We sell 1/10 scale radio-controlled drift cars and their spares, and our competition drivers want a better steering servo.
We need a low-profile digital steering servo that fits our present chassis and takes the horns drivers already own.

1. Volume: 5,000 a year.
2. Torque at the output: 2.45 N m peak at 8.4 V, and 0.5 N m held continuously.
3. Speed: at least 600 degrees per second, unloaded, at 8.4 V.
4. Travel under command: at least 55 degrees either side of neutral. A control fault must not let the output run on round.
5. Free play at the output: no more than 1 degree.
6. Horn: standard 25-tooth spline, 5.9 mm across, with an M3 screw. Drivers use horns of 20 mm radius, and full torque must be usable on them.
7. Mount: two chassis posts 42 mm apart, with four M3 screws on 48 x 10 mm. The post at the output end has a 10 mm wide notch for the lead.
8. Size: at most 60 mm long over the mounting points and 22 mm wide. From the underside, at most 34 mm to the top of the body and 39 mm to the end of the output shaft.
9. Mass: at most 75 g.
10. Supply and signal: 6.0 to 8.4 V from the receiver through its three-pin, 2.54 mm plug, drawing no more than 6 A. Neutral is 1520 microseconds, repeated at 333 Hz.
11. Environment: -10 to 60 °C, with track dust and splashes.
12. Service: a driver must be able to change gears without disturbing the wiring.
13. Cost: at most 60 euros each at the factory gate, with all tooling paid off within the first year's volume.

---

**Fitting the torque between the posts**

The motor comes first, because the 6 A supply limit and the torque together fix the gearing. I choose a coreless motor, 17 mm across and 18 mm long. Its cup winding has no iron core to accelerate at each correction. It runs at 22,800 rpm unloaded and gives 19 mN m at 6.5 A. That stall current is over the limit, so the controller holds it to 5 A, or 19 x 5 / 6.5 = 14.6 mN m. If each of four meshes passes on 95%, 2.45 N m needs a ratio of about 206. The speed target allows up to 228. I settle on 20/9 x 45/10 x 44/10 x 42/9 = 205.3.

Laying the motor down would save only 1 mm of height, since it is nearly as wide as it is long, and would need a right-angle mesh. It stands upright, with all five axes parallel.

Three meshes would save a gear, but the output shaft prevents it. The last pinion's axis is 10.2 mm from the output, whose neck is 6.5 mm across. A wheel on that axis can therefore have a radius of at most 6.95 mm. My 44-tooth wheel has 6.78 mm, which leaves 0.17 mm. With the last two meshes at their limit, a single first mesh would need 10:1, a wheel of about 27 mm in a 22 mm servo. So there are four meshes.

In plan, the motor, last pinion and output gear stand in a row. They span 38.7 mm, and the body comes to 41 x 20 mm. The price is thin metal: 0.35 mm between the motor bore and the pinion's relief. The first two compound gears lie over the motor, where they take no length. Their teeth share two storeys between 23.9 and 27.4 mm above the underside.

**Teeth, and how a wheel holds its pinion**

At peak torque the last mesh carries 2.45 / 0.0084 = 292 N. With module 0.4, a 5.2 mm face and a form factor of 0.3, the root stress is about 470 MPa. The mesh before it carries 0.55 / 0.0066 = 83 N on module 0.3 and 1.8 mm, about 510 MPa. These gears are 16MnCr5, hobbed and case-hardened. The first wheel sees only 10 N, so it can be unhardened titanium grade 2, which keeps a fast gear light. Titanium tends to gall on steel, so its wear is to be tested; if it is too fast, this wheel must be hardened steel too. The motor pinion is 42CrMo4, bought at 30 HRC and used as it is.

Each wheel lies directly against its pinion. If they were one piece, a hob cutting the pinion would run into the wheel. I hob the pinion right through, turn its teeth down at one end and press that stub through a hole broached to the same involutes. The teeth carry the torque, and only their ground tips are tight, by 0.01 mm. The pinions of the first two compound gears are one piece used twice, once upside down. That saves a set-up, which the cost aim asks for.

The compound gears turn on fixed 1.5 mm needle rollers, bought hardened and ground. The two over the motor can be pressed only into the 1.5 mm roof above it, so the top cover steadies their upper ends. The gears' bores are 1.53 mm. That play allows for distortion in the quench and the press, and it costs some free play at the output.

**Carrying the horn's side pull**

A 20 mm horn pulls with 2.45 / 0.02 = 123 N, about 15.1 mm above the middle of the lower bearing. Two upper bearings, one on the other, have their middles 7.8 and 10.3 mm above it. At the worst angle, and with the first of the two carrying alone, the lower one takes about 396 N, most of it from the last mesh. I put a 6 x 13 x 3.5 bearing, good for 440 N at rest, inside the output gear itself, on a hollow boss of the case. Placed under the gear, it would add its own height. The boss sees 396 N x 1.75 mm on a 5.99 / 4.03 mm tube, about 41 MPa.

The upper bearings are 6 x 10 x 2.5. A single one, on a shaft 2.5 mm shorter, would take 123 x 12.6 / 7.8 = 199 N from the horn and up to 30 N from the mesh. That is 229 N against a static rating of 218 N. A 13 mm bearing there would cure it, for 1 mm more height and a turret about 3 mm wider. But the cover would have to pass over it, which cuts away the stop's faces, and a lug with as much contact further out would stand in the hob's way. So a second small one sits on the first, for 2.5 mm more height. If it carried alone, it would take 123 x 15.1 / 10.3 + 23 = 203 N, and whatever the first takes relieves it. The shaft tilts about the lower bearing, so with equal play the second moves 10.3 / 7.8 = 1.3 times as far as the first and touches before it. If the second had much more play, the first could be left alone with 123 x 15.1 / 7.8 + 30 = 268 N, over its rating. The two must therefore be bought as a pair with matched play, which the parts list doesn't ask for yet, and how they share the load is to be tested.

The output gear is one piece of 16MnCr5, from wheel to spline. The shaft's weakest section is the O-ring groove, 5 mm across round the M3 thread, at about 115 MPa in torsion. A lug on the gear meets flat faces in the top cover 90 degrees either side of neutral. At peak torque the contact is about 406 N on 1.34 x 1.7 mm, or 180 MPa, where 6061-T6 yields at about 275 MPa. The controller stays within 62 degrees, so the stop works only after a fault.

**Sensing and current**

The hollow boss lets a potentiometer sit directly below the output. Its split shaft springs into a slot in the gear, 1.92 mm wide for 2.0 mm flats, so the sensor adds no backlash. A magnetic sensor would not wear, but I expect it to cost more with its magnet, so the cost aim decides for the potentiometer.

The board is glued on ledges below the sensor, beside the motor. It carries the transistor bridge and the controller. After 1 s of stall the current falls from 5 to 1.2 A, and the drive lets go at 85 °C. Two wires go to the motor. Three go to the potentiometer with one slack turn round it, so the board can be soldered outside the case and lifted out later. The three-core lead leaves through a grommet at the output end. No wire crosses a moving joint.

**Three housings, cut from bar**

I weigh die casting for the case and covers. If three dies cost 15,000 euros each, they add 9 euros to every servo in the first year, and the bearing and pin seats still need milling. So all three are milled from 6061-T6 and black anodised. Almost everything in them opens upward or downward, which suits two set-ups. Four V grooves run round the middle case and five flutes along the bottom cover.

The covers locate on 39 x 18 mm rims. A 0.6 mm cord ring is squeezed to 0.45 mm round each rim. Each case screw has its own small O-ring, and a 5 x 1 ring seals the output shaft. Each cover has its own four M2 screws. Four long screws through everything would be fewer parts, but opening the gears would then release the bottom cover too.

**Assembly**

The gear pins are pressed in first. The motor rises into the case from below, its shaft passing through the 4.03 mm pilot hole. The potentiometer, board, grommet and bottom cover follow. From above go the shims, the motor pinion, the output gear with its lower bearing, then the third, first and second compound gears. The motor pinion slips onto its shaft's flat without adhesive, because a driver could not change a bonded one. The second wheel, 0.3 mm over it, keeps it down. The two upper bearings slide over the spline, then come the O-ring and top cover. For a gear change, only the top cover comes off. I draw the servo in that state, with the cover beside it.

**Check against the brief**

- Peak torque, 2.45 N m: to be tested. The calculation has no margin and rests on 95% per mesh. If the torque falls short, the 5 A limit must be raised, within the 6 A allowed.
- Continuous torque, 0.5 N m: to be tested. The motor's 7 W rating gives 3.6 mN m x 167 = 0.6 N m.
- Speed: not shown yet. The motor's unloaded speed gives about 667 degrees/s, before the drag of gears, grease and shaft seal, which must be measured before release. Drag would have to reach a tenth of the motor's stall torque, 1.9 mN m, to bring it down to 600.
- Travel: met, 62 degrees either side. The solid stops at 90 hold the peak torque; a hit on them at full speed is to be tested.
- Free play: to be tested. I estimate 0.7 degrees, mostly from tooth thinning and the broached bores.
- Horn: the spline and M3 thread are met. Full torque on a 20 mm horn is to be tested: the topmost bearing alone would take 203 N of its 218 N, but unequal play could put up to 268 N on the one below it, so they need matched play.
- Mount: met, a 41 mm body between the posts, a 7 mm wide grommet in the notch and open 4.4 mm holes on 48 x 10 mm.
- Size: met, 54.5 mm long, 20 mm wide, 33 mm to the turret and 37.5 mm to the shaft's end. The second upper bearing takes 2.5 mm of both heights, still inside 34 and 39 mm.
- Mass: met, 67 g specified, which is my own sum of the pieces, inside 75 g.
- Supply and signal: the three-pin plug is met. The 5 A current limit and the response to the signal depend on the controller and are to be tested.
- Temperature, dust and splash: to be tested.
- Service: met for every gear. The horn and the four mounting screws come off first, then four cover screws, and no wiring. The motor pinion lifts off its shaft once the second compound gear is out; wear of its loose fit has to be tested.
- Volume: 5,000 a year suits milling and hobbing.
- Cost: open, not costed. Prices for all pieces and assembly, plus hobs, broaches and fixtures spread over the first 5,000, must be summed against 60 euros. Milling without dies, the shared pinion, the bought pins and the potentiometer serve it.

design.py (build123d, millimetres) builds the pieces and their assembly, and ends with product, the parts list, where each made piece names the folder of its shop programs. Its other words: bodies: what moves as one, the first standing still; joins: how the copies of a body hold; joints: a tree, each at 0 in the pose drawn; couples: gears, screws, belts and cables; cables: drawn only; order: each copy with the way it comes from, and how far; show: about six seconds of the product at work; beside: lies by the product; yearly: how many are made in a year; spec: the ratings, loads, sizes and flows of such a product; drives: what moves each axis; tools: tool points with their payload; tolerances: datums, sizes and fits that matter, by piece. Part 1 of 2:

FILE: design.py
"""Low-profile steering servo for a 1/10 drift car, with its top cover taken off."""

import math
from typing import NamedTuple

from build123d import *


# ---- Case. Heights are above the floor, with the servo closed.
LENGTH, WIDTH, HEIGHT, CORNER_R = 41, 20, 29, 1.5
SEAM_Z, SHOULDER_Z, DECK_Z, RECESS_Z, HOOD_Z = 3.9, 17, 18.3, 18.1, 23.7
RIM_L, RIM_W, RIM_R = 39, 18, 0.8
FOOT_Z = 2.6  # lower rim, which locates the bottom cover
RIM_PLAY, SEAM_GAP, LEAD_IN = 0.05, 0.05, 0.3
THIN_LEAD_IN, PIN_LEAD_IN = 0.15, 0.1  # where the wall takes no more; what enters there is rounded or chamfered too
GROOVE_Z, GROOVE_PITCH, GROOVES, GROOVE_W, GROOVE_FLANK = 7.6, 2.3, 4, 1.2, 60
GROOVE_DEPTH = GROOVE_W / 2 / math.tan(math.radians(GROOVE_FLANK))
HOOD_X, HOOD_R, HOOD_END_X = -10.1, 9.5, -18.45
SCALLOP, SCALLOP_R = 0.6, 18
RECESS_R = 9.1
PINION_RELIEF_R = 2.5
SCREW_X, SCREW_Y = 18.1, 7.6
CASE_SCREWS = [(i * SCREW_X, j * SCREW_Y) for i in (-1, 1) for j in (-1, 1)]
BOTTOM_SCREW_L, TOP_SCREW_L, SENSOR_SCREW_L = 5, 10, 3
M2, M2_CLEAR, M2_CORE, M2_THREAD, M2_DRILLED = 2, 2.2, 1.6, 4.8, 5.6
M16, M16_CLEAR, M16_CORE, M16_HEAD, M16_LAND = 1.6, 1.7, 1.25, 3, 0.3
HEAD_SEAT_D = 3.2  # counterbores of the motor screws and the screw seals
NOTCH_R = 2.2

# ---- Seals of the case: with the covers on
RIM_CORD, SEAL_ROOM, SEAL_ROOM_H = 0.6, 0.45, 0.7
SCREW_SEAL_BORE, SCREW_CORD, SCREW_SEAL_ROOM = 1.9, 0.5, 0.4  # each stays on its screw

# ---- Rooms in the case
ROOM_X0, ROOM_X1, ROOM_R, ROOM_CORNER = -1.2, 18.9, 2.6, 2
BOARD_ROOM_W, ROOM_W = 16.8, 15.2
LEDGE_Z, PIN_BOSS_Z, CEILING_Z, PIN_BOSS_X = 8.6, 13.6, 15.6, 2.6
WIRE_WAY_W, WIRE_WAY_Z = 8, 5.7
GROMMET_W, GROMMET_H, GROMMET_SQUEEZE = 5.4, 3.6, 0.3
BOSS_D, BOSS_Z, PILOT_BORE = 5.99, 21.7, 4.03  # the lower bearing slips on; motor and potentiometer have pilots of 4

# ---- Bottom cover
NOTCH_Z = 1.7
FLUTES, FLUTE_PITCH, FLUTE_D, FLUTE_DEPTH = 5, 2, 1.5, 0.3
FLOOR_Z, TRAY_L, TRAY_W, TRAY_CORNER = 1.1, 37.4, 16.8, 2.8
SHEET_T, SHEET_PLAY = 0.25, 0.3

# ---- Top cover
EAR_L, EAR_Z, EAR_T = 54.5, 19.5, 2.5
EAR_HOLES, EAR_HOLE_D, EAR_SLIT = (48, 10), 4.4, 2.6  # standard-size servo mount, 48 x 10
COVER_SCREW_Z, CROWN_X, CROWN_R, CROWN_END_R, CROWN_BEVEL = 25.3, -8.7, 9.9, 8.2, 0.8
TURRET_D, TURRET_Z, TURRET_BEVEL = 13.6, 33, 1
GEAR_ROOM, HOOD_ROOM, POCKET_R = 0.1, 0.1, 1.1
END_FLOAT, HEADROOM, THRUST_R = 0.15, 0.4, 1.2  # every gear's end play, the room over its teeth, and the boss that takes its hub
COVER_BEARING_SEAT, COVER_PIN_SEAT, BEARING_RELIEF_H = 10.01, 1.51, 0.1  # slip fits
STOP_ROOM_R, STOP_CORNER = 7.5, 0.8
SKIRT_Z = SHOULDER_Z + SEAM_GAP
COVER_AT, COVER_TURN = (70, -7.5), 40


# ---- Gears: 20 degree involute teeth, pinions shifted out and wheels in. 205.3 : 1 in all.
class Gear(NamedTuple):
    module: float
    teeth: int
    shift: float
    addendum: float = 1

    @property
    def pitch_r(self):
        return self.module * self.teeth / 2

    @property
    def base_r(self):
        return self.pitch_r * math.cos(math.radians(PRESSURE_ANGLE))

    @property
    def tip_r(self):
        return self.pitch_r + self.module * (self.addendum + self.shift)

    @property
    def root_r(self):
        return self.pitch_r - self.module * (1.25 - self.shift)


PRESSURE_ANGLE, SHIFT, TOPPED, BACKLASH = 20, 0.4, 0.9, 0.012
MOTOR_PINION = Gear(0.3, 9, 0.3)
WHEEL_1 = Gear(0.3, 20, -0.3, TOPPED)
SMALL_PINION = Gear(0.3, 10, SHIFT, TOPPED)
WHEEL_2 = Gear(0.3, 45, -SHIFT)
WHEEL_3 = Gear(0.3, 44, -SHIFT)
LONG_PINION = Gear(0.4, 9, SHIFT, TOPPED)
OUTPUT_WHEEL = Gear(0.4, 42, -SHIFT)
THIN_FACE, WHEEL_3_FACE, PINION_FACE, LONG_FACE = 1.5, 1.8, 2, 5.6
SMALL_STUB_D, SMALL_HUB_D, LONG_STUB_D, LONG_HUB_D = 3.3, 2.9, 4, 3.4
STUB_PRESS, FLANK_PLAY, KEY_RELIEF_R, HUB_BEVEL = 0.01, 0.01, 0.06, 0.1  # a stub is tight on its ground tips only
PIN_D, PIN_SEAT, PIN_BORE, PIN_END = 1.5, 1.485, 1.53, 0.15  # pins are pressed into the case; the gears' bores are broached, not honed, with play for the quench and the press
PIN_TOP_Z, SHORT_PIN, LONG_PIN, SEAT_POSITION = 28.5, 6.3, 14, 0.025
SHIM_D, SHIM_BORE, SHIM_T = 2.5, 1.6, 0.2
TRAIN_Z = HOOD_Z + SHIM_T


# ---- Output gear and its bearings
class Bearing(NamedTuple):
    d: float
    width: float
    inner_ring_d: float
    outer_ring_bore: float
    balls: int
    ball_d: float
    bore: float = 6

    @property
    def path_r(self):
        return (self.inner_ring_d + self.outer_ring_bore) / 4


UPPER_BEARING = Bearing(10, 2.5, 7.1, 8.9, 10, 1.2)  # MR106
LOWER_BEARING = Bearing(13, 3.5, 8, 11, 8, 2)  # 686: bears 440 N at rest, and takes 400 N at most from the last mesh and the horn
OUTPUT_Z, OUTPUT_FACE = 18.3, 5.2
COLLAR_D, COLLAR_H, NECK_D, SEAT_Z = 7.1, 0.2, 6.5, 26.7
JOURNAL_D, HOUSING_D = 5.99, 12.99  # the upper bearings slip on by hand; the lower one is pressed into the gear
ORING_BORE, ORING_CORD, GLAND_W, GLAND_BORE = 5, 1, 1.3, 6.65
SPLINE_TEETH, SPLINE_D, SPLINE_ROOT_D, SPLINE_LAND, SPLINE_ROOT_LAND = 25, 5.9, 5.35, 0.12, 0.08  # 25T servo horn spline, with V teeth
SPLINE_TOP_Z, SPLINE_BEVEL = 37.5, 0.45
M3, M3_CORE, M3_THREAD, M3_DRILLED, M3_MOUTH = 3, 2.5, 5.5, 7, 3.6
LOWER_SEAT_Z, RELIEF_D, RELIEF_H = 18.4, 11, 0.3
KEY_L, KEY_W, KEY_DEPTH = 4.4, 1.92, 2.4  # springs the potentiometer's split shaft in: no backlash, and it slides out with 2 N
LUG_R, LUG_H, LUG_ANGLE, LUG_FILLET = 6.7, 2, 30, 2.6  # end stop, in one piece with the gear
TRAVEL, POSE = 90, 50
UPPER_SEATS = (SEAT_Z, SEAT_Z + UPPER_BEARING.width)  # one bearing on the other: a single one would be 5% over its static rating
WHEEL_TOP_Z, GLAND_Z, LOWER_TOP_Z = OUTPUT_Z + OUTPUT_FACE, UPPER_SEATS[-1] + UPPER_BEARING.width, LOWER_SEAT_Z + LOWER_BEARING.width
OUTPUT_ROOM_R = OUTPUT_WHEEL.tip_r + 2 * GEAR_ROOM

# ---- Motor: coreless, size 1718
MOTOR_D, MOTOR_L, MOTOR_Z, MOTOR_PLAY, MOTOR_EDGE_R = 17, 18, 22.2, 0.1, 0.5
MOTOR_SCREW_R, MOTOR_SCREW_ANGLE, MOTOR_SCREW_L = 6, 52, 4
NOSE_D, NOSE_H, SHAFT_D, SHAFT_FLAT = 4, 1, 1.5, 0.6
MOTOR_PINION_Z, MOTOR_PINION_PLAY = 23.6, 0.02  # the pinion slips on, down to the end of the shaft's flat
TAB_X, TAB_Y, TAB_H = 3, 2.5, 1.8

# ---- Potentiometer, board and lead
POT_D, POT_H, POT_BUSH_D, POT_BUSH_H, POT_SHAFT_D, POT_FLATS = 11, 4, 4, 3, 3, 2
POT_LUG_R, POT_LUG_ANGLE, POT_LUG_T, POT_LUG_W = 7.4, 135, 1.2, 3.4
POT_SLIT, POT_SLIT_DEPTH = 0.6, 5
POT_TAG_X, POT_TAG_PITCH, POT_TAG_H = 6.2, 2, 1.2
BOARD_T, BOARD_PLAY = 1, 0.2
BOARD_Z = LEDGE_Z - BOARD_T
LEAD_PADS = [(14.3, y) for y in (-2.2, 0, 2.2)]  # ground, supply, signal
MOTOR_PADS = [(0.8, y) for y in (-TAB_Y, TAB_Y)]
POT_PADS = [(17.2, y) for y in (-POT_TAG_PITCH, 0, POT_TAG_PITCH)]  # ground, wiper, 3.3 V
WIRE_HOLE, SIGNAL_HOLE = 1, 0.6
LEAD_D, LEAD_PITCH, LEAD_Z = 1.3, 1.5, 4.9
TAIL_L, TAIL_H, FLANGE = 3, 2.6, 0.8  # grommet
PLUG_L, PLUG_W, PLUG_H, PLUG_PITCH, PLUG_AT = 14, 7.9, 2.6, 2.54, (9, 28)  # JR servo plug
LEAD_LAY = [(30.5, 7.5, 2, 90), (23, 15, 0.7, 180), (4, 15, 0.7, 180), (-2, 21.5, 0.7, 90)]  # x, y, z, heading; a short lead


def polar(centre, r, angle):
    return centre[0] + r * math.cos(math.radians(angle)), centre[1] + r * math.sin(math.radians(angle))


def bearing_of(a, b):
    return math.degrees(math.atan2(b[1] - a[1], b[0] - a[0]))


def between(a, to_a, b, to_b):
    """The axis that lies to_a from a and to_b from b, left of the line from a to b."""
    d = math.dist(a, b)
    return polar(a, to_a, bearing_of(a, b) + math.degrees(math.acos((to_a**2 + d**2 - to_b**2) / (2 * to_a * d))))


def meshed(axis, gear, mate_axis, mate, mate_turn):
    """The angle at which a gear's teeth lie in the gaps of its mate."""
    line = bearing_of(mate_axis, axis)
    return line + 180 + 180 / gear.teeth - (mate_turn - line) * mate.teeth / gear.teeth


# ---- Axes
ORIGIN = (0, 0)
MOTOR_AXIS, OUTPUT_AXIS, AXIS_1_ANGLE = (-10.6, 0), (11, 0), 137
AXIS_3 = polar(OUTPUT_AXIS, OUTPUT_WHEEL.pitch_r + LONG_PINION.pitch_r, 180)
AXIS_1 = polar(MOTOR_AXIS, MOTOR_PINION.pitch_r + WHEEL_1.pitch_r, AXIS_1_ANGLE)
AXIS_2 = between(AXIS_3, WHEEL_3.pitch_r + SMALL_PINION.pitch_r, AXIS_1, SMALL_PINION.pitch_r + WHEEL_2.pitch_r)
TURN_3 = meshed(AXIS_3, LONG_PINION, OUTPUT_AXIS, OUTPUT_WHEEL, POSE)
TURN_2 = meshed(AXIS_2, SMALL_PINION, AXIS_3, WHEEL_3, TURN_3)
TURN_1 = meshed(AXIS_1, SMALL_PINION, AXIS_2, WHEEL_2, TURN_2)
TURN_MOTOR = meshed(MOTOR_AXIS, MOTOR_PINION, AXIS_1, WHEEL_1, TURN_1)
PIN_FEET = [(AXIS_1, HOOD_Z), (AXIS_2, HOOD_Z), (AXIS_3, RECESS_Z)]
MOTOR_HOLES = [polar(ORIGIN, MOTOR_SCREW_R, MOTOR_SCREW_ANGLE + a) for a in (0, 180)]
MOTOR_SCREWS = [(MOTOR_AXIS[0] + x, y) for x, y in MOTOR_HOLES]
POT_HOLES = [polar(ORIGIN, POT_LUG_R, a) for a in (-POT_LUG_ANGLE, POT_LUG_ANGLE)]
POT_SCREWS = [(OUTPUT_AXIS[0] + x, y) for x, y in POT_HOLES]

ON_BASE = (Align.CENTER, Align.CENTER, Align.MIN)


def level(z):
    return Plane.XY.offset(z)


def half_tooth(gear, r, thinned):
    """Half the angle, in degrees, that a tooth fills at radius r."""
    a = math.radians(PRESSURE_ANGLE)
    b = math.acos(min(1, gear.base_r / r))
    thick = gear.module * (math.pi / 2 + 2 * gear.shift * math.tan(a)) - thinned
    return math.degrees(thick / (2 * gear.pitch_r) + math.tan(a) - a - math.tan(b) + b)


def teeth(gear, thinned=BACKLASH):
    """A gear's outline, with its first tooth on +x: two involutes, a land and a round root, patterned."""
    start, pitch = max(gear.root_r + 0.25 * gear.module, gear.base_r), 360 / gear.teeth
    radii = [start + (gear.tip_r - start) * f for f in (0, 0.15, 0.4, 0.7, 1)]
    left, right = ([polar(ORIGIN, r, side * half_tooth(gear, r, thinned)) for r in radii] for side in (1, -1))
    with BuildLine(mode=Mode.PRIVATE) as tooth:
        Spline(right)
        ThreePointArc(right[-1], (gear.tip_r, 0), left[-1])
        Spline(left)
        ThreePointArc(left[0], polar(ORIGIN, gear.root_r, pitch / 2), polar(ORIGIN, start, pitch - half_tooth(gear, start, thinned)))
    face = Face(Wire([edge.rotate(Axis.Z, k * pitch) for k in range(gear.teeth) for edge in tooth.edges()]))
    return face if face.normal_at().Z > 0 else -face


def hub_keys(pinion, stub_d, hub_d):
    """The broached hole that takes a pinion's turned-down teeth: their own involutes, with a round relief in each corner."""
    thinned, r = BACKLASH - FLANK_PLAY, stub_d / 2
    with BuildSketch(mode=Mode.PRIVATE) as hole:
        add(teeth(pinion, thinned))
        Circle(r, mode=Mode.INTERSECT)
        Circle(hub_d / 2)
        for side in (1, -1):
            with PolarLocations(r, pinion.teeth, side * half_tooth(pinion, r, thinned)):
                Circle(KEY_RELIEF_R)
    return hole.sketch


def motor_shaft_end(play=0):
    with BuildSketch(mode=Mode.PRIVATE) as outline:
        Circle((SHAFT_D + play) / 2)
        with Locations((SHAFT_FLAT + play / 2, 0)):
            Rectangle(SHAFT_D, SHAFT_D, align=(Align.MIN, Align.CENTER), mode=Mode.SUBTRACT)
    return outline.sketch


def serrations():
    """Corners of the spline's straight-flanked teeth, the first of which stands on +x."""
    tip, root, pitch = math.degrees(SPLINE_LAND / SPLINE_D), math.degrees(SPLINE_ROOT_LAND / SPLINE_ROOT_D), 360 / SPLINE_TEETH
    tooth = ((SPLINE_D, -tip), (SPLINE_D, tip), (SPLINE_ROOT_D, pitch / 2 - root), (SPLINE_ROOT_D, pitch / 2 + root))
    return [polar(ORIGIN, d / 2, k * pitch + angle) for k in range(SPLINE_TEETH) for d, angle in tooth]


def sector(r, angle):
    """Symmetric about +x."""
    rim = [polar(ORIGIN, r, side * angle / 2) for side in (-1, 0, 1)]
    with BuildSketch(mode=Mode.PRIVATE) as outline:
        with BuildLine():
            Polyline(rim[2], ORIGIN, rim[0])
            ThreePointArc(rim)
        make_face()
    return outline.sketch


def on_circle(vertices, r):
    return vertices.filter_by(lambda v: abs(math.hypot(v.X, v.Y) - r) < 0.01 and abs(v.Y) > 0.01)


def stop_lug(hub_d):
    """The output gear's lug from above, blended into the shaft."""
    with BuildSketch(mode=Mode.PRIVATE) as outline:
        add(sector(LUG_R, LUG_ANGLE))
        Circle(hub_d / 2)
        fillet(on_circle(outline.vertices(), hub_d / 2), LUG_FILLET)
    return outline.sketch


def lead_in(d, size):
    """The chamfer at the mouth of a hole that goes up from z = 0."""
    with BuildPart(mode=Mode.PRIVATE) as mouth:
        Cone(d / 2 + size, d / 2, size, align=ON_BASE)
    return mouth.part


def room(x0, x1, width, corner, both_ends=False, inset=0):
    """A pocket's outline, whose corners pass the case screws at the distance corner."""
    slant = SCREW_X + SCREW_Y - (corner + inset) * math.sqrt(2)
    x0, x1, y = x0 + inset, x1 - inset, width / 2 - inset
    half = ([(x0, slant + x0), (y - slant, y)] if both_ends else [(x0, y)]) + [(slant - y, y), (x1, slant - x1)]
    with BuildSketch(mode=Mode.PRIVATE) as outline:
        Polygon(*[(x, -y) for x, y in half], *half[::-1], align=None)
        fillet(outline.vertices(), ROOM_R - inset)
    return outline.sketch


def board_room(inset=0):
    return room(ROOM_X0, ROOM_X1, BOARD_ROOM_W, ROOM_CORNER, inset=inset)


def tray(inset=0):
    return room(-TRAY_L / 2, TRAY_L / 2, TRAY_W, TRAY_CORNER, both_ends=True, inset=inset)


def hood(play=0):
    """The motor hood from above: a drum with flats on both sides and at its end."""
    with BuildSketch(mode=Mode.PRIVATE) as outline:
        with Locations((HOOD_X, 0)):
            Circle(HOOD_R + play)
        with Locations((HOOD_END_X - play, 0)):
            Rectangle(LENGTH, RIM_W + 2 * min(play, RIM_PLAY), align=(Align.MIN, Align.CENTER), mode=Mode.INTERSECT)
    return outline.sketch


def corner_notches():
    """Room for the screw heads, open to the side and the end."""
    with BuildSketch(mode=Mode.PRIVATE) as outline:
        reach = 4 * NOTCH_R
        with Locations(*[(x + math.copysign(NOTCH_R, x), y + math.copysign(NOTCH_R, y)) for x, y in CASE_SCREWS]):
            RectangleRounded(reach, reach, NOTCH_R)
    return outline.sketch


def rebate(play=RIM_PLAY):
    with BuildSketch(mode=Mode.PRIVATE) as outline:
        RectangleRounded(RIM_L + 2 * play, RIM_W + 2 * play, RIM_R + play)
    return outline.sketch


def mouth_at(piece, z):
    """The inner edges of a piece's flat ring at this height."""
    return piece.faces().filter_by(Plane.XY).filter_by_position(Axis.Z, z - 0.01, z + 0.01)[0].inner_wires()[0].edges()


def tapped(d, core, thread, drilled):
    """A blind tapped hole that goes down from z = 0."""
    point = core / 2 / math.tan(math.radians(70))
    with BuildPart(mode=Mode.PRIVATE) as hole:
        with BuildSketch(Plane.XZ):
            Polygon((0, 0), (0, -drilled - point), (core / 2, -drilled), (core / 2, -thread), (d / 2, -thread), (d / 2, 0), align=None)
        revolve()
    return hole.part


def make_middle_case():
    with BuildPart() as case:
        # body, with a rim at each end that locates a cover
        with BuildSketch(level(SEAM_Z)):
            RectangleRounded(LENGTH, WIDTH, CORNER_R)
        extrude(amount=SHOULDER_Z - SEAM_Z)
        extrude(level(FOOT_Z) * rebate(0), amount=DECK_Z - FOOT_Z)
        # four V grooves all round
        with BuildLine(mode=Mode.PRIVATE) as path:
            add(case.faces().filter_by(Plane.XY).filter_by_position(Axis.Z, SEAM_Z, SEAM_Z)[0].outer_wire())
        with BuildSketch(Plane.XZ, mode=Mode.PRIVATE) as vee:
            with Locations((LENGTH / 2, SEAM_Z)):
                Polygon((-GROOVE_DEPTH, 0), (GROOVE_DEPTH, -GROOVE_W), (GROOVE_DEPTH, GROOVE_W), align=None)
        groove = sweep(vee.sketch, path.wire(), mode=Mode.PRIVATE)
        with Locations(*[(0, 0, GROOVE_Z - SEAM_Z + k * GROOVE_PITCH) for k in range(GROOVES)]):
            add(groove, mode=Mode.SUBTRACT)
        # motor hood with a scalloped bevel over its window, and the recess for the last mesh
        extrude(level(DECK_Z) * hood(), amount=HOOD_Z - DECK_Z)
        with Locations((HOOD_END_X + SCALLOP - SCALLOP_R, 0, HOOD_Z - 1)):
            Cone(SCALLOP_R - 1, SCALLOP_R + 1, 2, align=ON_BASE, mode=Mode.SUBTRACT)
        with BuildSketch(level(RECESS_Z)):
            with Locations(OUTPUT_AXIS):
                Circle(RECESS_R)
            with Locations(AXIS_3):
                Circle(PINION_RELIEF_R)
        extrude(amount=HOOD_Z, mode=Mode.SUBTRACT)
        # eave that shuts the seal in where the cover makes room for the output gear
        with Locations((*OUTPUT_AXIS, SHOULDER_Z + SEAL_ROOM_H)):
            Cylinder(OUTPUT_ROOM_R - RIM_PLAY, RECESS_Z - SHOULDER_Z - SEAL_ROOM_H, align=ON_BASE)
        # hollow boss for the lower bearing
        with Locations((*OUTPUT_AXIS, RECESS_Z)):
            Cylinder(LOWER_BEARING.inner_ring_d / 2, LOWER_SEAT_Z - RECESS_Z, align=ON_BASE)
            Cylinder(BOSS_D / 2, BOSS_Z - RECESS_Z, align=ON_BASE)
        chamfer(case.edges().filter_by_position(Axis.Z, BOSS_Z, BOSS_Z).filter_by(GeomType.CIRCLE).filter_by(lambda e: e.is_closed), LEAD_IN)
        # motor bore, which breaks through the hood's end as a window
        with Locations((*MOTOR_AXIS, FOOT_Z)):
            Cylinder((MOTOR_D + MOTOR_PLAY) / 2, MOTOR_Z - FOOT_Z, align=ON_BASE, mode=Mode.SUBTRACT)
            add(lead_in(MOTOR_D + MOTOR_PLAY, THIN_LEAD_IN), mode=Mode.SUBTRACT)
        # rooms for the board, on its ledge, and the potentiometer
        extrude(level(FOOT_Z) * board_room(), amount=LEDGE_Z - FOOT_Z, mode=Mode.SUBTRACT)
        extrude(level(FOOT_Z) * room(ROOM_X0, ROOM_X1, ROOM_W, ROOM_CORNER), amount=PIN_BOSS_Z - FOOT_Z, mode=Mode.SUBTRACT)
        extrude(level(FOOT_Z) * room(PIN_BOSS_X, ROOM_X1, ROOM_W, ROOM_CORNER), amount=CEILING_Z - FOOT_Z, mode=Mode.SUBTRACT)
        # notches for the motor wires and the grommet
        with Locations((ROOM_X0, 0, FOOT_Z)):
            Box(WIRE_WAY_W, WIRE_WAY_W, WIRE_WAY_Z - FOOT_Z, align=ON_BASE, mode=Mode.SUBTRACT)
        with BuildSketch(Plane.YZ.offset(LENGTH / 2)):
            half = [(GROMMET_W / 2 + LEAD_IN, FOOT_Z), (GROMMET_W / 2, FOOT_Z + LEAD_IN), (GROMMET_W / 2, FOOT_Z + GROMMET_H)]
            Polygon(*half, *[(-y, z) for y, z in half[::-1]], align=None)
        extrude(amount=-GROMMET_W / 2, mode=Mode.SUBTRACT)
        # holes in the hood and the deck
        with Locations(level(HOOD_Z)):
            with Locations(MOTOR_AXIS):
                Hole(PILOT_BORE / 2, HOOD_Z - FOOT_Z)
            with Locations(AXIS_1, AXIS_2):
                Hole(PIN_SEAT / 2, HOOD_Z - FOOT_Z)
            with Locations(*MOTOR_SCREWS):
                Hole(HEAD_SEAT_D / 2, M16_LAND)
                with Locations((0, 0, -M16_LAND)):
                    CounterSinkHole(M16_CLEAR / 2, M16_HEAD / 2, HOOD_Z - FOOT_Z, 90)
            with Locations(AXIS_3):
                Hole(PIN_SEAT / 2, HOOD_Z - PIN_TOP_Z + LONG_PIN)
            with Locations(OUTPUT_AXIS):
                Hole(PILOT_BORE / 2, HOOD_Z - FOOT_Z)
            with Locations(*POT_SCREWS):
                Hole(M16 / 2, HOOD_Z - FOOT_Z)
        # lead-ins of the two pilots and the three pin seats
        with Locations((*MOTOR_AXIS, MOTOR_Z), (*OUTPUT_AXIS, CEILING_Z)):
            add(lead_in(PILOT_BORE, LEAD_IN), mode=Mode.SUBTRACT)
        with Locations(*[Location((*axis, z), (180, 0, 0)) for axis, z in PIN_FEET]):
            add(lead_in(PIN_SEAT, PIN_LEAD_IN), mode=Mode.SUBTRACT)
        # corner threads for both covers
        for face in (Location((0, 0, DECK_Z)), Location((0, 0, FOOT_Z), (180, 0, 0))):
            with Locations(face), Locations(*CASE_SCREWS):
                add(tapped(M2, M2_CORE, M2_THREAD, M2_DRILLED), mode=Mode.SUBTRACT)
    return case.part


def make_bottom_cover():
    with BuildPart() as cover:
        with BuildSketch():
            RectangleRounded(LENGTH, WIDTH, CORNER_R)
        extrude(amount=SEAM_Z - SEAM_GAP)
        extrude(corner_notches(), amount=NOTCH_Z, mode=Mode.SUBTRACT)
        # flutes along the underside
        with BuildSketch(Plane.YZ):
            with Locations((0, FLUTE_DEPTH - FLUTE_D / 2)), GridLocations(FLUTE_PITCH, 0, FLUTES, 1):
                Circle(FLUTE_D / 2)
        extrude(amount=LENGTH, both=True, mode=Mode.SUBTRACT)
        # rebate with the seal's step and their lead-ins, tray, and screw holes with the seats of their seals
        extrude(level(FOOT_Z) * rebate(), amount=SEAM_Z, mode=Mode.SUBTRACT)
        extrude(level(SEAM_Z - SEAL_ROOM_H) * rebate(SEAL_ROOM), amount=SEAM_Z, mode=Mode.SUBTRACT)
        chamfer(mouth_at(cover, SEAM_Z - SEAM_GAP), THIN_LEAD_IN)
        chamfer(mouth_at(cover, SEAM_Z - SEAL_ROOM_H), LEAD_IN)
        extrude(level(FLOOR_Z) * tray(), amount=SEAM_Z, mode=Mode.SUBTRACT)
        with Locations(Location((0, 0, NOTCH_Z), (180, 0, 0))), Locations(*CASE_SCREWS):
            CounterBoreHole(M2_CLEAR / 2, HEAD_SEAT_D / 2, SCREW_SEAL_ROOM, FOOT_Z - NOTCH_Z)
    return cover.part


def cover_pockets():
    """The top cover's pockets over the train, each as its ceiling and its outline."""
    def discs(*circles):
        with BuildSketch(mode=Mode.PRIVATE) as outline:
            for axis, r in circles:
                with Locations(axis):
                    Circle(r)
        return outline.sketch

    with BuildSketch(mode=Mode.PRIVATE) as over_motor:
        add(hood(HOOD_ROOM))
        add(discs((MOTOR_AXIS, MOTOR_D / 2 + 2 * HOOD_ROOM)))
        fillet(over_motor.vertices().filter_by(lambda v: abs(v.X - HOOD_END_X + HOOD_ROOM) < 0.01 and abs(v.Y) > 4), POCKET_R)
    with BuildSketch(mode=Mode.PRIVATE) as over_output:
        SlotCenterPoint(AXIS_3, OUTPUT_AXIS, 2 * OUTPUT_ROOM_R)
    with BuildSketch(mode=Mode.PRIVATE) as stop_room:
        add(sector(STOP_ROOM_R, 2 * TRAVEL + LUG_ANGLE))
        fillet(on_circle(stop_room.vertices(), STOP_ROOM_R), STOP_CORNER)
    bearing_way = (OUTPUT_AXIS, COVER_BEARING_SEAT / 2 + LEAD_IN + RIM_PLAY)
    low, high = TRAIN_Z + WHEEL_3_FACE, TRAIN_Z + PINION_FACE + THIN_FACE
    over_low = discs(bearing_way, (AXIS_3, WHEEL_3.tip_r + 2 * GEAR_ROOM))
    over_high = discs((AXIS_2, WHEEL_2.tip_r + GEAR_ROOM), (AXIS_1, WHEEL_1.tip_r + 2 * GEAR_ROOM))
    return {
        "output": (WHEEL_TOP_Z + 2 * END_FLOAT, over_output.sketch),
        "hood": (HOOD_Z + 2 * HOOD_ROOM, over_motor.sketch),
        "stop": (WHEEL_TOP_Z + LUG_H + 2 * END_FLOAT, discs(bearing_way) + Pos(OUTPUT_AXIS) * stop_room.sketch),
        "low hub": (low + END_FLOAT, over_low),
        "high hubs": (high + END_FLOAT, over_high),
        # over the teeth the ceilings step back, which leaves a thrust boss round each pin
        "low teeth": (low + HEADROOM, over_low - discs((AXIS_3, THRUST_R))),
        "high teeth": (high + HEADROOM, over_high - discs((AXIS_2, THRUST_R), (AXIS_1, THRUST_R))),
    }


def cover_seats():
    """The top cover's bores, each as its axis, diameter, mouth, end and lead-in: three pins, the bearing and the O-ring."""
    ceiling, bearing_end = {name: z for name, (z, _) in cover_pockets().items()}, GLAND_Z + END_FLOAT
    pins = [(axis, COVER_PIN_SEAT, ceiling[hub], PIN_TOP_Z + GEAR_ROOM, PIN_LEAD_IN) for axis, hub in ((AXIS_3, "low hub"), (AXIS_2, "high hubs"), (AXIS_1, "high hubs"))]
    return [*pins, (OUTPUT_AXIS, COVER_BEARING_SEAT, ceiling["low teeth"], bearing_end, LEAD_IN),
            (OUTPUT_AXIS, GLAND_BORE, bearing_end + BEARING_RELIEF_H, TURRET_Z, THIN_LEAD_IN)]


def crown():
    """The raised part of the top cover from above: two circles and their tangents."""
    slant = math.degrees(math.acos((CROWN_R - CROWN_END_R) / (OUTPUT_AXIS[0] - CROWN_X)))
    wide, narrow = ([polar(centre, r, a) for a in (slant, tip, -slant)] for centre, r, tip in (((CROWN_X, 0), CROWN_R, 180), (OUTPUT_AXIS, CROWN_END_R, 0)))
    with BuildSketch(mode=Mode.PRIVATE) as outline:
        with BuildLine():
            for side in (0, 2):
                Line(wide[side], narrow[side])
            ThreePointArc(wide)
            ThreePointArc(narrow)
        make_face()
    return outline.sketch


def ear_slots():
    with BuildSketch(mode=Mode.PRIVATE) as outline:
        with GridLocations(*EAR_HOLES, 2, 2):
            Circle(EAR_HOLE_D / 2)
        with GridLocations(EAR_L, EAR_HOLES[1], 2, 2):
            Rectangle(EAR_L - EAR_HOLES[0], EAR_SLIT)
    return outline.sketch


def make_top_cover():
    """Drawn where it sits on the closed servo"""
    with BuildPart() as cover:
        with BuildSketch(level(SKIRT_Z)):
            RectangleRounded(LENGTH, WIDTH, CORNER_R)
        extrude(amount=COVER_SCREW_Z - SKIRT_Z)
        # crown over the gears
        extrude(level(COVER_SCREW_Z) * crown(), amount=HEIGHT - COVER_SCREW_Z, dir=(0, 0, 1))
        chamfer(cover.edges().group_by(Axis.Z)[-1], CROWN_BEVEL)
        # turret over the upper bearings
        with Locations((*OUTPUT_AXIS, HEIGHT)):
            Cylinder(TURRET_D / 2, TURRET_Z - HEIGHT, align=ON_BASE)
        chamfer(cover.edges().group_by(Axis.Z)[-1], TURRET_BEVEL)
        # mounting ears
        with BuildSketch(level(EAR_Z)):
            RectangleRounded(EAR_L, WIDTH, CORNER_R)
            add(ear_slots(), mode=Mode.SUBTRACT)
        extrude(amount=EAR_T)
        # step for the rim's seal and seat for the rim, with their lead-ins
        extrude(level(SHOULDER_Z) * rebate(SEAL_ROOM), amount=SEAL_ROOM_H, mode=Mode.SUBTRACT)
        extrude(level(SHOULDER_Z) * rebate(), amount=DECK_Z - SHOULDER_Z, mode=Mode.SUBTRACT)
        chamfer(mouth_at(cover, SKIRT_Z), THIN_LEAD_IN)
        chamfer(mouth_at(cover, SHOULDER_Z + SEAL_ROOM_H), LEAD_IN)
        # rooms of the gears, and of the lug, whose flat ends stop the output
        for ceiling, outline in cover_pockets().values():
            extrude(level(SHOULDER_Z) * outline, amount=ceiling - SHOULDER_Z, dir=(0, 0, 1), mode=Mode.SUBTRACT)
        # bores with their lead-ins, and the relief over the bearing's inner ring
        for axis, d, mouth, end, bevel in cover_seats():
            with Locations((*axis, mouth)):
                Cylinder(d / 2, end - mouth, align=ON_BASE, mode=Mode.SUBTRACT)
                add(lead_in(d, bevel), mode=Mode.SUBTRACT)
        with Locations((*OUTPUT_AXIS, GLAND_Z + END_FLOAT)):
            Cylinder(UPPER_BEARING.outer_ring_bore / 2, BEARING_RELIEF_H, align=ON_BASE, mode=Mode.SUBTRACT)
        # screw holes, with the seats of their seals
        with Locations(level(COVER_SCREW_Z)), Locations(*CASE_SCREWS):
            CounterBoreHole(M2_CLEAR / 2, HEAD_SEAT_D / 2, SCREW_SEAL_ROOM, COVER_SCREW_Z - DECK_Z)
    return cover.part


def pinion(gear, face, stub_d, stub_l):
    """Full teeth from z = 0, then a stub of turned-down teeth that is pressed through the wheel."""
    top, r = face + stub_l, (stub_d + STUB_PRESS) / 2
    with BuildPart() as part:
        extrude(teeth(gear), amount=top)
        with BuildSketch(Plane.XZ):
            Polygon((r, face), (gear.tip_r + 1, face), (gear.tip_r + 1, top), (r - HUB_BEVEL, top), (r, top - HUB_BEVEL), align=None)
        revolve(mode=Mode.SUBTRACT)
        with Locations(level(top), -Plane.XY):
            CounterSinkHole(PIN_BORE / 2, PIN_BORE / 2 + PIN_LEAD_IN, top, 90)
    return part.part


def wheel(gear, face, mate, stub_d, hub_d):
    with BuildPart() as part:
        extrude(teeth(gear), amount=face)
        extrude(hub_keys(mate, stub_d, hub_d), amount=face, dir=(0, 0, 1), mode=Mode.SUBTRACT)
        with Locations(level(face), -Plane.XY):
            CounterSinkHole(hub_d / 2, stub_d / 2 + HUB_BEVEL, face, 90)
    return part.part


def make_motor_pinion():
    with BuildPart() as part:
        extrude(teeth(MOTOR_PINION), amount=PINION_FACE)
        extrude(motor_shaft_end(MOTOR_PINION_PLAY), amount=PINION_FACE, mode=Mode.SUBTRACT)
    return part.part


def make_small_pinion():
    return pinion(SMALL_PINION, PINION_FACE, SMALL_STUB_D, THIN_FACE)


def make_long_pinion():
    return pinion(LONG_PINION, LONG_FACE, LONG_STUB_D, WHEEL_3_FACE)


def make_first_wheel():
    return wheel(WHEEL_1, THIN_FACE, SMALL_PINION, SMALL_STUB_D, SMALL_HUB_D)


def make_second_wheel():
    return wheel(WHEEL_2, THIN_FACE, SMALL_PINION, SMALL_STUB_D, SMALL_HUB_D)


def make_third_wheel():
    return wheel(WHEEL_3, WHEEL_3_FACE, LONG_PINION, LONG_STUB_D, LONG_HUB_D)


def make_output_gear():
    """Drawn at its height in the servo, at neutral."""
    spline_z, key_z = GLAND_Z + GLAND_W, LOWER_TOP_Z + RELIEF_H
    with BuildPart() as gear:
        # spline, with a bevel at its end
        with BuildSketch(level(spline_z)):
            Polygon(*serrations(), align=None)
        extrude(amount=SPLINE_TOP_Z - spline_z)
        with BuildSketch(Plane.XZ):
            r = SPLINE_D / 2 - SPLINE_BEVEL
            Polygon((r, SPLINE_TOP_Z), (r + 1, SPLINE_TOP_Z - 1), (r + 1, SPLINE_TOP_Z), align=None)
        revolve(mode=Mode.SUBTRACT)
        # neck, journal and O-ring groove
        with BuildSketch(Plane.XZ):
            r = JOURNAL_D / 2
            Polygon((0, WHEEL_TOP_Z), (COLLAR_D / 2, WHEEL_TOP_Z), (COLLAR_D / 2, WHEEL_TOP_Z + COLLAR_H), (NECK_D / 2, WHEEL_TOP_Z + COLLAR_H),
                    (NECK_D / 2, SEAT_Z), (r, SEAT_Z), (r, GLAND_Z - HUB_BEVEL), (r - HUB_BEVEL, GLAND_Z),
                    (ORING_BORE / 2, GLAND_Z), (ORING_BORE / 2, spline_z), (0, spline_z), align=None)
        revolve()
        extrude(level(OUTPUT_Z) * teeth(OUTPUT_WHEEL), amount=OUTPUT_FACE, dir=(0, 0, 1))
        # stop lug
        for hub_d, height in ((COLLAR_D, COLLAR_H), (NECK_D, LUG_H)):
            extrude(level(WHEEL_TOP_Z) * stop_lug(hub_d), amount=height, dir=(0, 0, 1))
        # thread for the horn screw
        with Locations(level(SPLINE_TOP_Z)):
            add(tapped(M3, M3_CORE, M3_THREAD, M3_DRILLED), mode=Mode.SUBTRACT)
            CounterSinkHole(M3 / 2, M3_MOUTH / 2, 1, 90)
        # seat of the lower bearing, and the slot that turns the potentiometer
        with BuildSketch(Plane.XZ):
            r = HOUSING_D / 2
            Polygon((0, OUTPUT_Z), (r + LEAD_IN, OUTPUT_Z), (r, OUTPUT_Z + LEAD_IN), (r, LOWER_TOP_Z), (RELIEF_D / 2, LOWER_TOP_Z),
                    (RELIEF_D / 2, key_z), (0, key_z), align=None)
        revolve(mode=Mode.SUBTRACT)
        with BuildSketch(level(key_z)):
            SlotOverall(KEY_L, KEY_W)
        extrude(amount=KEY_DEPTH, mode=Mode.SUBTRACT)
        chamfer(mouth_at(gear, key_z), THIN_LEAD_IN)
    return gear.part


def make_board():
    with BuildPart() as board:
        extrude(board_room(BOARD_PLAY), amount=BOARD_T)
        with Locations(*LEAD_PADS, *MOTOR_PADS):
            Hole(WIRE_HOLE / 2)
        with Locations(*POT_PADS):
            Hole(SIGNAL_HOLE / 2)
    return board.part


def make_insulating_sheet():
    with BuildPart() as sheet:
        extrude(tray(SHEET_PLAY), amount=SHEET_T)
    return sheet.part


# ---- Bought parts
def make_motor():
    """Can and end cap, from the mounting face down."""
    with BuildPart() as motor:
        with Locations((0, 0, -MOTOR_L)):
            Cylinder(MOTOR_D / 2, MOTOR_L, align=ON_BASE)
        fillet(motor.edges().group_by(Axis.Z)[-1], MOTOR_EDGE_R)
        Cylinder(NOSE_D / 2, NOSE_H, align=ON_BASE)
        chamfer(motor.edges().group_by(Axis.Z)[-1], THIN_LEAD_IN)
        with Locations(*[(TAB_X, y, -MOTOR_L - TAB_H) for y in (-TAB_Y, TAB_Y)]):
            Box(0.3, 1.6, TAB_H, align=ON_BASE)
        with Locations(*MOTOR_HOLES):
            Hole(M16 / 2, 3)
        # room of the cup winding and the shaft
        with Locations((0, 0, 2 - MOTOR_L)):
            Cylinder(MOTOR_D / 2 - 1, MOTOR_L - 5.5, align=ON_BASE, mode=Mode.SUBTRACT)
        Hole(SHAFT_D / 2 + 0.01, MOTOR_L - 0.5)
    return motor.part


def make_motor_rotor():
    with BuildPart() as rotor:
        with Locations((0, 0, 2.3 - MOTOR_L)):
            Cylinder(MOTOR_D / 2 - 1.2, MOTOR_L - 6.1, align=ON_BASE)
        with Locations((0, 0, 0.6 - MOTOR_L)):
            Cylinder(SHAFT_D / 2, MOTOR_L - 0.6 + MOTOR_PINION_Z - MOTOR_Z, align=ON_BASE)
        extrude(level(MOTOR_PINION_Z - MOTOR_Z) * motor_shaft_end(), amount=PINION_FACE)
    return rotor.part


def make_potentiometer():
    """From its mounting face, with two lugs and three solder tags."""
    with BuildPart() as pot:
        with Locations((0, 0, -POT_H)):
            Cylinder(POT_D / 2, POT_H, align=ON_BASE)
        with BuildSketch():
            for hole in POT_HOLES:
                SlotCenterPoint((hole[0] / 2, hole[1] / 2), hole, POT_LUG_W)
        extrude(amount=-POT_LUG_T)
        Cylinder(POT_BUSH_D / 2, POT_BUSH_H, align=ON_BASE)
        chamfer(pot.edges().group_by(Axis.Z)[-1], THIN_LEAD_IN)
        with Locations((POT_TAG_X - 1, 0, POT_TAG_H - POT_H)), GridLocations(0, POT_TAG_PITCH, 1, 3):
            Box(3, 1, 0.3, align=ON_BASE)
        with Locations(*POT_HOLES):
            Hole(M16_CLEAR / 2)
        Hole(POT_SHAFT_D / 2 + 0.02, POT_BUSH_H)
    return pot.part


def make_potentiometer_shaft():
    """Its flatted end is split, so that it springs."""
    flats_z = LOWER_TOP_Z - CEILING_Z
    with BuildPart() as shaft:
        with Locations((0, 0, -POT_BUSH_H)):
            Cylinder(POT_SHAFT_D / 2, POT_BUSH_H + flats_z, align=ON_BASE)
        with BuildSketch(level(flats_z)):
            Circle(POT_SHAFT_D / 2)
            Rectangle(KEY_L, POT_FLATS, mode=Mode.INTERSECT)
        extrude(amount=KEY_DEPTH)
        chamfer(shaft.edges().group_by(Axis.Z)[-1], LEAD_IN)
        with BuildSketch(level(flats_z + KEY_DEPTH)):
            Rectangle(KEY_L, POT_SLIT)
        extrude(amount=-POT_SLIT_DEPTH, mode=Mode.SUBTRACT)
    return shaft.part


def inner_ring(bearing):
    with BuildPart() as ring:
        Cylinder(bearing.inner_ring_d / 2, bearing.width, align=ON_BASE)
        Hole(bearing.bore / 2)
        with Locations((0, 0, bearing.width / 2)):
            Torus(bearing.path_r, bearing.ball_d / 2 + 0.01, mode=Mode.SUBTRACT)
    return ring.part


def outer_ring(bearing):
    """With the balls and their cage."""
    with BuildPart() as ring:
        Cylinder(bearing.d / 2, bearing.width, align=ON_BASE)
        chamfer(ring.edges().filter_by(GeomType.CIRCLE), 0.15)
        Hole(bearing.outer_ring_bore / 2)
        with Locations((0, 0, bearing.width / 2)), PolarLocations(bearing.path_r, bearing.balls):
            Sphere(bearing.ball_d / 2)
        with BuildSketch(level(bearing.width / 2)):
            Circle(bearing.path_r + 0.2)
            Circle(bearing.path_r - 0.2, mode=Mode.SUBTRACT)
        extrude(amount=bearing.ball_d / 2 + 0.3)
    return ring.part


def make_bearing_inner_ring():
    return inner_ring(UPPER_BEARING)


def make_bearing_outer_ring():
    return outer_ring(UPPER_BEARING)


def make_lower_bearing_inner_ring():
    return inner_ring(LOWER_BEARING)


def make_lower_bearing_outer_ring():
    return outer_ring(LOWER_BEARING)


def gear_pin(length):
    with BuildPart() as pin:
        Cylinder(PIN_D / 2, length, align=ON_BASE)
        chamfer(pin.edges().filter_by(GeomType.CIRCLE), PIN_END)
    return pin.part


def make_short_gear_pin():
    return gear_pin(SHORT_PIN)


def make_long_gear_pin():
    return gear_pin(LONG_PIN)


def make_thrust_shim():
    with BuildPart() as shim:
        Cylinder(SHIM_D / 2, SHIM_T, align=ON_BASE)
        Hole(SHIM_BORE / 2)
    return shim.part


def make_o_ring():
    with BuildPart() as ring:
        Torus((ORING_BORE + ORING_CORD) / 2, ORING_CORD / 2)
    return ring.part


def make_screw_seal():
    with BuildPart() as ring:
        Torus((SCREW_SEAL_BORE + SCREW_CORD) / 2, SCREW_CORD / 2)
    return ring.part


def make_rim_seal():
    """An O-ring, stretched round a rim."""
    with BuildPart() as seal:
        with BuildSketch(Plane.XZ):
            with Locations((RIM_L / 2 + RIM_CORD / 2, 0)):
                Circle(RIM_CORD / 2)
        sweep(path=rebate(RIM_CORD / 2).wire())
    return seal.part


def cross_recess(across, depth):
    with BuildPart(mode=Mode.PRIVATE) as recess:
        with BuildSketch():
            Rectangle(across, across / 4.5)
            Rectangle(across / 4.5, across)
        extrude(amount=-depth)
        with Locations((0, 0, -depth)):
            Cone(across / 5, across / 2, depth, align=ON_BASE, mode=Mode.INTERSECT)
    return recess.part


def pan_screw(d, length):
    """ISO 7045"""
    with BuildPart() as screw:
        Cylinder(d, 0.8 * d, align=ON_BASE)
        fillet(screw.edges().group_by(Axis.Z)[-1], 0.4 * d)
        with Locations((0, 0, -length)):
            Cylinder(d / 2, length, align=ON_BASE)
        chamfer(screw.edges().group_by(Axis.Z)[0], 0.12 * d)
        with Locations(level(0.8 * d)):
            add(cross_recess(1.05 * d, 0.55 * d), mode=Mode.SUBTRACT)
    return screw.part


def make_bottom_screw():
    return pan_screw(M2, BOTTOM_SCREW_L)


def make_top_screw():
    return pan_screw(M2, TOP_SCREW_L)


def make_sensor_screw():
    return pan_screw(M16, SENSOR_SCREW_L)


def make_motor_screw():
    """ISO 7046, from the top of its head."""
    with BuildPart() as screw:
        with BuildSketch(Plane.XZ):
            r, head = M16 / 2, M16_HEAD / 2
            Polygon((0, 0), (0, -MOTOR_SCREW_L), (r - 0.2, -MOTOR_SCREW_L), (r, 0.2 - MOTOR_SCREW_L), (r, r - head - M16_LAND),
                    (head, -M16_LAND), (head, 0), align=None)
        revolve()
        add(cross_recess(1.9, 0.9), mode=Mode.SUBTRACT)
    return screw.part


def make_grommet():
    """Unsqueezed, along x from the outside of the case: a flange each side of the wall, a foot that continues the rim, a tapered tail."""
    inner, rim = ROOM_X1 - LENGTH / 2, (RIM_L - LENGTH) / 2
    foot, lip, top = (z - LEAD_Z for z in (FOOT_Z, SEAM_Z - SEAM_GAP, FOOT_Z + GROMMET_H + GROMMET_SQUEEZE))
    with BuildPart() as grommet:
        with BuildSketch(Plane.XZ):
            Polygon((inner - FLANGE, foot), (rim, foot), (rim, lip), (0, lip), (0, top), (inner, top), (inner, top + FLANGE - GROMMET_SQUEEZE),
                    (inner - FLANGE, top + FLANGE - GROMMET_SQUEEZE), align=None)
        extrude(amount=GROMMET_W / 2 + GROMMET_SQUEEZE, both=True)
        with BuildSketch(Plane.YZ):
            RectangleRounded(GROMMET_W + 2 * FLANGE, TAIL_H + 2 * FLANGE, FLANGE)
        with BuildSketch(Plane.YZ.offset(TAIL_L)):
            RectangleRounded(GROMMET_W, TAIL_H, FLANGE)
        loft()
        with BuildSketch(Plane.YZ):
            with GridLocations(LEAD_PITCH, 0, 3, 1):
                Circle(LEAD_D / 2)
        extrude(amount=4, both=True, mode=Mode.SUBTRACT)
    return grommet.part


def make_plug():
    """From its wire end toward -x; two bevelled edges key it."""
    with BuildPart() as plug:
        Box(PLUG_L, PLUG_W, PLUG_H, align=(Align.MAX, Align.CENTER, Align.MIN))
        chamfer(plug.edges().filter_by(Axis.X).group_by(Axis.Z)[-1], 0.6)
        for x, depth, size in ((0, -4, 1.6), (-PLUG_L, 6, 0.9)):
            with BuildSketch(Plane.YZ.offset(x)):
                with Locations((0, PLUG_H / 2)), GridLocations(PLUG_PITCH, 0, 3, 1):
                    Rectangle(size, size)
            extrude(amount=depth, mode=Mode.SUBTRACT)
    return plug.part


def on(axis, z, turn=0):
    return Location((*axis, z), (0, 0, turn))

if __name__ == "__main__":
    flipped = Rotation(180, 0, 0)
    small_pinion, short_pin, shim = make_small_pinion(), make_short_gear_pin(), make_thrust_shim()
    bottom_screw, top_screw, motor_screw, sensor_screw = make_bottom_screw(), make_top_screw(), make_motor_screw(), make_sensor_screw()
    rim_seal, screw_seal = make_rim_seal(), make_screw_seal()
    bearing_inner, bearing_outer = make_bearing_inner_ring(), make_bearing_outer_ring()
    laid_down = on(COVER_AT, -SKIRT_Z, COVER_TURN)
    assembly = Compound(children=[
        Location() * make_middle_case(),  # Middle case-1
        Location() * make_bottom_cover(),  # Bottom cover-1
        *[on(p, NOTCH_Z) * flipped * bottom_screw for p in CASE_SCREWS],  # Bottom screw
        *[on(p, NOTCH_Z + SCREW_SEAL_ROOM / 2) * screw_seal for p in CASE_SCREWS],  # Bottom screw seal
        Location((0, 0, FLOOR_Z)) * make_insulating_sheet(),  # Insulating sheet-1
        on(MOTOR_AXIS, MOTOR_Z) * make_motor(),  # Motor-1
        on(MOTOR_AXIS, MOTOR_Z, TURN_MOTOR) * make_motor_rotor(),  # Motor rotor-1
        *[on(p, HOOD_Z, 10) * motor_screw for p in MOTOR_SCREWS],  # Motor screw
        on(MOTOR_AXIS, MOTOR_PINION_Z, TURN_MOTOR) * make_motor_pinion(),  # Motor pinion-1
        *[on(p, PIN_TOP_Z - SHORT_PIN) * short_pin for p in (AXIS_1, AXIS_2)],  # Short gear pin
        on(AXIS_3, PIN_TOP_Z - LONG_PIN) * make_long_gear_pin(),  # Long gear pin-1
        *[on(p, z) * shim for p, z in PIN_FEET],  # Thrust shim
        on(AXIS_1, TRAIN_Z + THIN_FACE, TURN_1) * flipped * make_first_wheel(),  # First wheel-1
        on(AXIS_1, TRAIN_Z + THIN_FACE + PINION_FACE, TURN_1) * flipped * small_pinion,  # Small pinion-1
        on(AXIS_2, TRAIN_Z + PINION_FACE, TURN_2) * make_second_wheel(),  # Second wheel-1
        on(AXIS_2, TRAIN_Z, TURN_2) * small_pinion,  # Small pinion-2
        on(AXIS_3, TRAIN_Z, TURN_3) * make_third_wheel(),  # Third wheel-1
        on(AXIS_3, TRAIN_Z - LONG_FACE, TURN_3) * make_long_pinion(),  # Long pinion-1
        on(OUTPUT_AXIS, 0, POSE) * make_output_gear(),  # Output gear-1
        on(OUTPUT_AXIS, LOWER_SEAT_Z) * make_lower_bearing_inner_ring(),  # Lower bearing inner ring-1
        on(OUTPUT_AXIS, LOWER_SEAT_Z) * make_lower_bearing_outer_ring(),  # Lower bearing outer ring-1
        *[on(OUTPUT_AXIS, z) * bearing_inner for z in UPPER_SEATS],  # Bearing inner ring
        *[on(OUTPUT_AXIS, z) * bearing_outer for z in UPPER_SEATS],  # Bearing outer ring
        on(OUTPUT_AXIS, GLAND_Z + GLAND_W / 2) * make_o_ring(),  # O-ring-1
        *[on(ORIGIN, z) * rim_seal for z in (SEAM_Z - SEAL_ROOM_H / 2, SHOULDER_Z + RIM_CORD / 2)],  # Rim seal
        on(OUTPUT_AXIS, CEILING_Z) * make_potentiometer(),  # Potentiometer-1
        on(OUTPUT_AXIS, CEILING_Z, POSE) * make_potentiometer_shaft(),  # Potentiometer shaft-1
        *[on(p, CEILING_Z - POT_LUG_T) * flipped * sensor_screw for p in POT_SCREWS],  # Sensor screw
        Location((0, 0, BOARD_Z)) * make_board(),  # Board-1
        Location((LENGTH / 2, 0, LEAD_Z)) * make_grommet(),  # Grommet-1
        on(PLUG_AT, 0, 180) * make_plug(),  # Plug-1
        laid_down * make_top_cover(),  # Top cover-1
        *[laid_down * on(p, SKIRT_Z + TOP_SCREW_L - SCREW_CORD / 2) * screw_seal for p in CASE_SCREWS],  # Top screw seal
        *[laid_down * on(p, SKIRT_Z + TOP_SCREW_L) * top_screw for p in CASE_SCREWS],  # Top screw
    ])


def hinge(name, body, axis, z, **more):
    return {"name": name, "type": "hinge", "on": "case", "moves": body, "at": [*axis, z], "axis": [0, 0, 1], **more}


def mesh(follows, drive, pinion_copy, wheel_copy, pinion_gear, wheel_gear):
    return {"follows": follows, "drive": drive, "ratio": -wheel_gear.teeth / pinion_gear.teeth, "between": [pinion_copy, wheel_copy]}


def copies(name, count):
    return [f"{name}-{k + 1}" for k in range(count)]


def sealed_screws(name, head_side, tip_side):
    """Each screw has its O-ring rolled on, and goes in with it."""
    steps = []
    for screw, seal in zip(copies(name, 4), copies(f"{name} seal", 4)):
        steps += [{"group": f"sealed {screw}", "steps": [{"put": [screw]}, {"put": [seal], "from": tip_side, "travel": 12}]},
                  {"put": [f"@sealed {screw}"], "from": head_side, "travel": 15}]
    return steps


def thread(d, pitch, xy, z0, z1, male=False):
    return {"male": male, "d": d, "pitch": pitch, "from": [*xy, z0], "to": [*xy, z1]}


def train_seats(pin_seat, pin_z, bearing_seat, bearing_fit, bearing_z):
    """Case and cover meet on the deck, and the seats of pins and bearing are cut in one set-up in each, so that they line up."""
    pins = [{"at": [*axis, z], "d": pin_seat, "size": "JS7", "position": SEAT_POSITION} for (axis, _), z in zip(PIN_FEET, pin_z)]
    bearing = {"at": [*OUTPUT_AXIS, bearing_z], "d": bearing_seat, "size": bearing_fit}
    return {"general": "ISO 2768-fH", "datums": [[SCREW_X - M2, SCREW_Y + M2 / 2, DECK_Z], bearing["at"], pins[-1]["at"]], "features": [bearing, *pins]}


def lead_core(k, finish):
    """From its pad, through the grommet and round the back of the case to the plug."""
    def beside(x, y, z, heading, pitch=LEAD_PITCH):
        return ["case", [*polar((x, y), (k - 1) * pitch, heading + 90), z], [*polar(ORIGIN, 1, heading), 0]]

    return {"d": LEAD_D, "finish": finish, "through": [
        ["case", [*LEAD_PADS[k], BOARD_Z], [0.33, 0, -1]],
        *[beside(x, 0, LEAD_Z, 0) for x in (ROOM_X1 - FLANGE, LENGTH / 2 + TAIL_L)],
        *[beside(*place) for place in LEAD_LAY],
        *[beside(PLUG_AT[0] + x, PLUG_AT[1], PLUG_H / 2, 0, PLUG_PITCH) for x in (-2, 3)]]}


def motor_wire(k, finish):
    x, y = MOTOR_PADS[k]
    z = MOTOR_Z - MOTOR_L - TAB_H / 2 - 0.1
    return {"d": 1.1, "finish": finish, "through": [
        ["case", [MOTOR_AXIS[0] + TAB_X, y, z], [1, 0, 0]], ["case", [x + z - BOARD_Z, y, z], [1, 0, 0]], ["case", [x, y, BOARD_Z], [0, 0, 1]]]}


def pot_wire(k, finish):
    """One slack turn round the potentiometer, so that the board is soldered outside the case and can be lifted out again."""
    x, y = POT_PADS[k]
    turn = [["case", [*polar(OUTPUT_AXIS, POT_TAG_X, angle), z + 0.65 * k], [*polar(ORIGIN, 1, angle + 90), 0]] for angle, z in ((70, 11.45), (180, 11.1), (290, 10.8))]
    return {"d": 0.6, "finish": finish, "through": [
        ["case", [OUTPUT_AXIS[0] + POT_TAG_X, y, CEILING_Z - POT_H + POT_TAG_H], [0, 1, -0.7]], *turn, ["case", [x, y, LEDGE_Z], [0, 0, -1]]]}


BLACK = "black anodised"
MOTOR = "coreless DC motor 1718, 8.4 V, rated 7 W at 18500 rpm, 22800 rpm without load, stall 19 mN m at 6.5 A, flatted shaft"
POT = "potentiometer 5 kOhm, 11 mm, 220 degrees, split flatted shaft"
BEARING = "ball bearing MR106 open, 6 x 10 x 2.5"
LARGE_BEARING = "ball bearing 686 open, 6 x 13 x 3.5"
UP, DOWN = [0, 0, 1], [0, 0, -1]
GEAR_PINS = [*copies("Short gear pin", 2), "Long gear pin-1"]
STALL_TORQUE = 2.45  # N m at 8.4 V

product = {
    "name": "Low-profile steering servo for an RC drift car",
    "yearly": 5000,
    "pieces": {
        "Middle case": {"folder": "middle_case", "material": "aluminium 6061-T6", "finish": BLACK, "threads": [
            *[thread(M2, 0.4, p, z0, z1) for p in CASE_SCREWS for z0, z1 in ((DECK_Z, DECK_Z - M2_THREAD), (FOOT_Z, FOOT_Z + M2_THREAD))],
            *[thread(M16, 0.35, p, CEILING_Z, RECESS_Z) for p in POT_SCREWS]]},
        "Bottom cover": {"folder": "bottom_cover", "material": "aluminium 6061-T6", "finish": BLACK},
        "Top cover": {"folder": "top_cover", "material": "aluminium 6061-T6", "finish": BLACK},
        "Motor pinion": {"folder": "motor_pinion", "material": "alloy steel 42CrMo4", "finish": "steel"},
        "Small pinion": {"folder": "small_pinion", "material": "case-hardening steel 16MnCr5", "finish": "steel"},
        "Long pinion": {"folder": "long_pinion", "material": "case-hardening steel 16MnCr5", "finish": "steel"},
        "First wheel": {"folder": "first_wheel", "material": "titanium grade 2", "finish": "titanium"},
        "Second wheel": {"folder": "second_wheel", "material": "case-hardening steel 16MnCr5", "finish": "steel"},
        "Third wheel": {"folder": "third_wheel", "material": "case-hardening steel 16MnCr5", "finish": "steel"},
        "Output gear": {"folder": "output_gear", "material": "case-hardening steel 16MnCr5", "finish": "steel"},
        "Board": {"folder": "board", "material": "FR4", "finish": "green"},
        "Insulating sheet": {"folder": "insulating_sheet", "material": "PET", "finish": "white plastic"},
        "Motor": {"bought": MOTOR, "material": "steel", "finish": "nickel steel", "grams": 16, "threads": [thread(M16, 0.35, p, 0, -3) for p in MOTOR_HOLES]},
        "Motor rotor": {"bought": MOTOR, "material": "copper", "finish": "copper", "grams": 2},
        "Potentiometer": {"bought": POT, "material": "PBT-GF30", "finish": "black plastic", "grams": 0.9},
        "Potentiometer shaft": {"bought": POT, "material": "acetal (POM)", "finish": "black plastic", "grams": 0.1},
        "Bearing inner ring": {"bought": BEARING, "material": "bearing steel 100Cr6", "finish": "steel", "grams": 0.2},
        "Bearing outer ring": {"bought": BEARING, "material": "bearing steel 100Cr6", "finish": "steel", "grams": 0.35},
        "Lower bearing inner ring": {"bought": LARGE_BEARING, "material": "bearing steel 100Cr6", "finish": "steel", "grams": 0.55},
        "Lower bearing outer ring": {"bought": LARGE_BEARING, "material": "bearing steel 100Cr6", "finish": "steel", "grams": 1.35},
        "Short gear pin": {"bought": f"hardened and ground needle roller {PIN_D} x {SHORT_PIN}", "material": "bearing steel 100Cr6", "finish": "steel"},
        "Long gear pin": {"bought": f"hardened and ground needle roller {PIN_D} x {LONG_PIN}", "material": "bearing steel 100Cr6", "finish": "steel"},
        "Thrust shim": {"bought": f"shim washer {SHIM_BORE} x {SHIM_D} x {SHIM_T}", "material": "spring steel", "finish": "steel"},
        "O-ring": {"bought": "ORING 5x1", "material": "rubber NBR", "finish": "black rubber"},
        "Rim seal": {"bought": f"O-ring 35 x {RIM_CORD} NBR", "material": "rubber NBR", "finish": "black rubber"},
        "Bottom screw seal": {"bought": f"ORING {SCREW_SEAL_BORE}x{SCREW_CORD}", "material": "rubber NBR", "finish": "black rubber"},
        "Top screw seal": {"bought": f"ORING {SCREW_SEAL_BORE}x{SCREW_CORD}", "material": "rubber NBR", "finish": "black rubber"},
        "Bottom screw": {"bought": f"ISO7045 M2x{BOTTOM_SCREW_L}", "finish": "blackened steel"},
        "Top screw": {"bought": f"ISO7045 M2x{TOP_SCREW_L}", "finish": "blackened steel"},
        "Sensor screw": {"bought": f"ISO7045 M1.6x{SENSOR_SCREW_L}"},
        "Motor screw": {"bought": "ISO 7046 countersunk cross-head screw M1.6 x 4", "material": "stainless steel 304", "finish": "stainless steel",
                        "threads": [thread(M16, 0.35, (0, 0), -1, -MOTOR_SCREW_L, male=True)]},
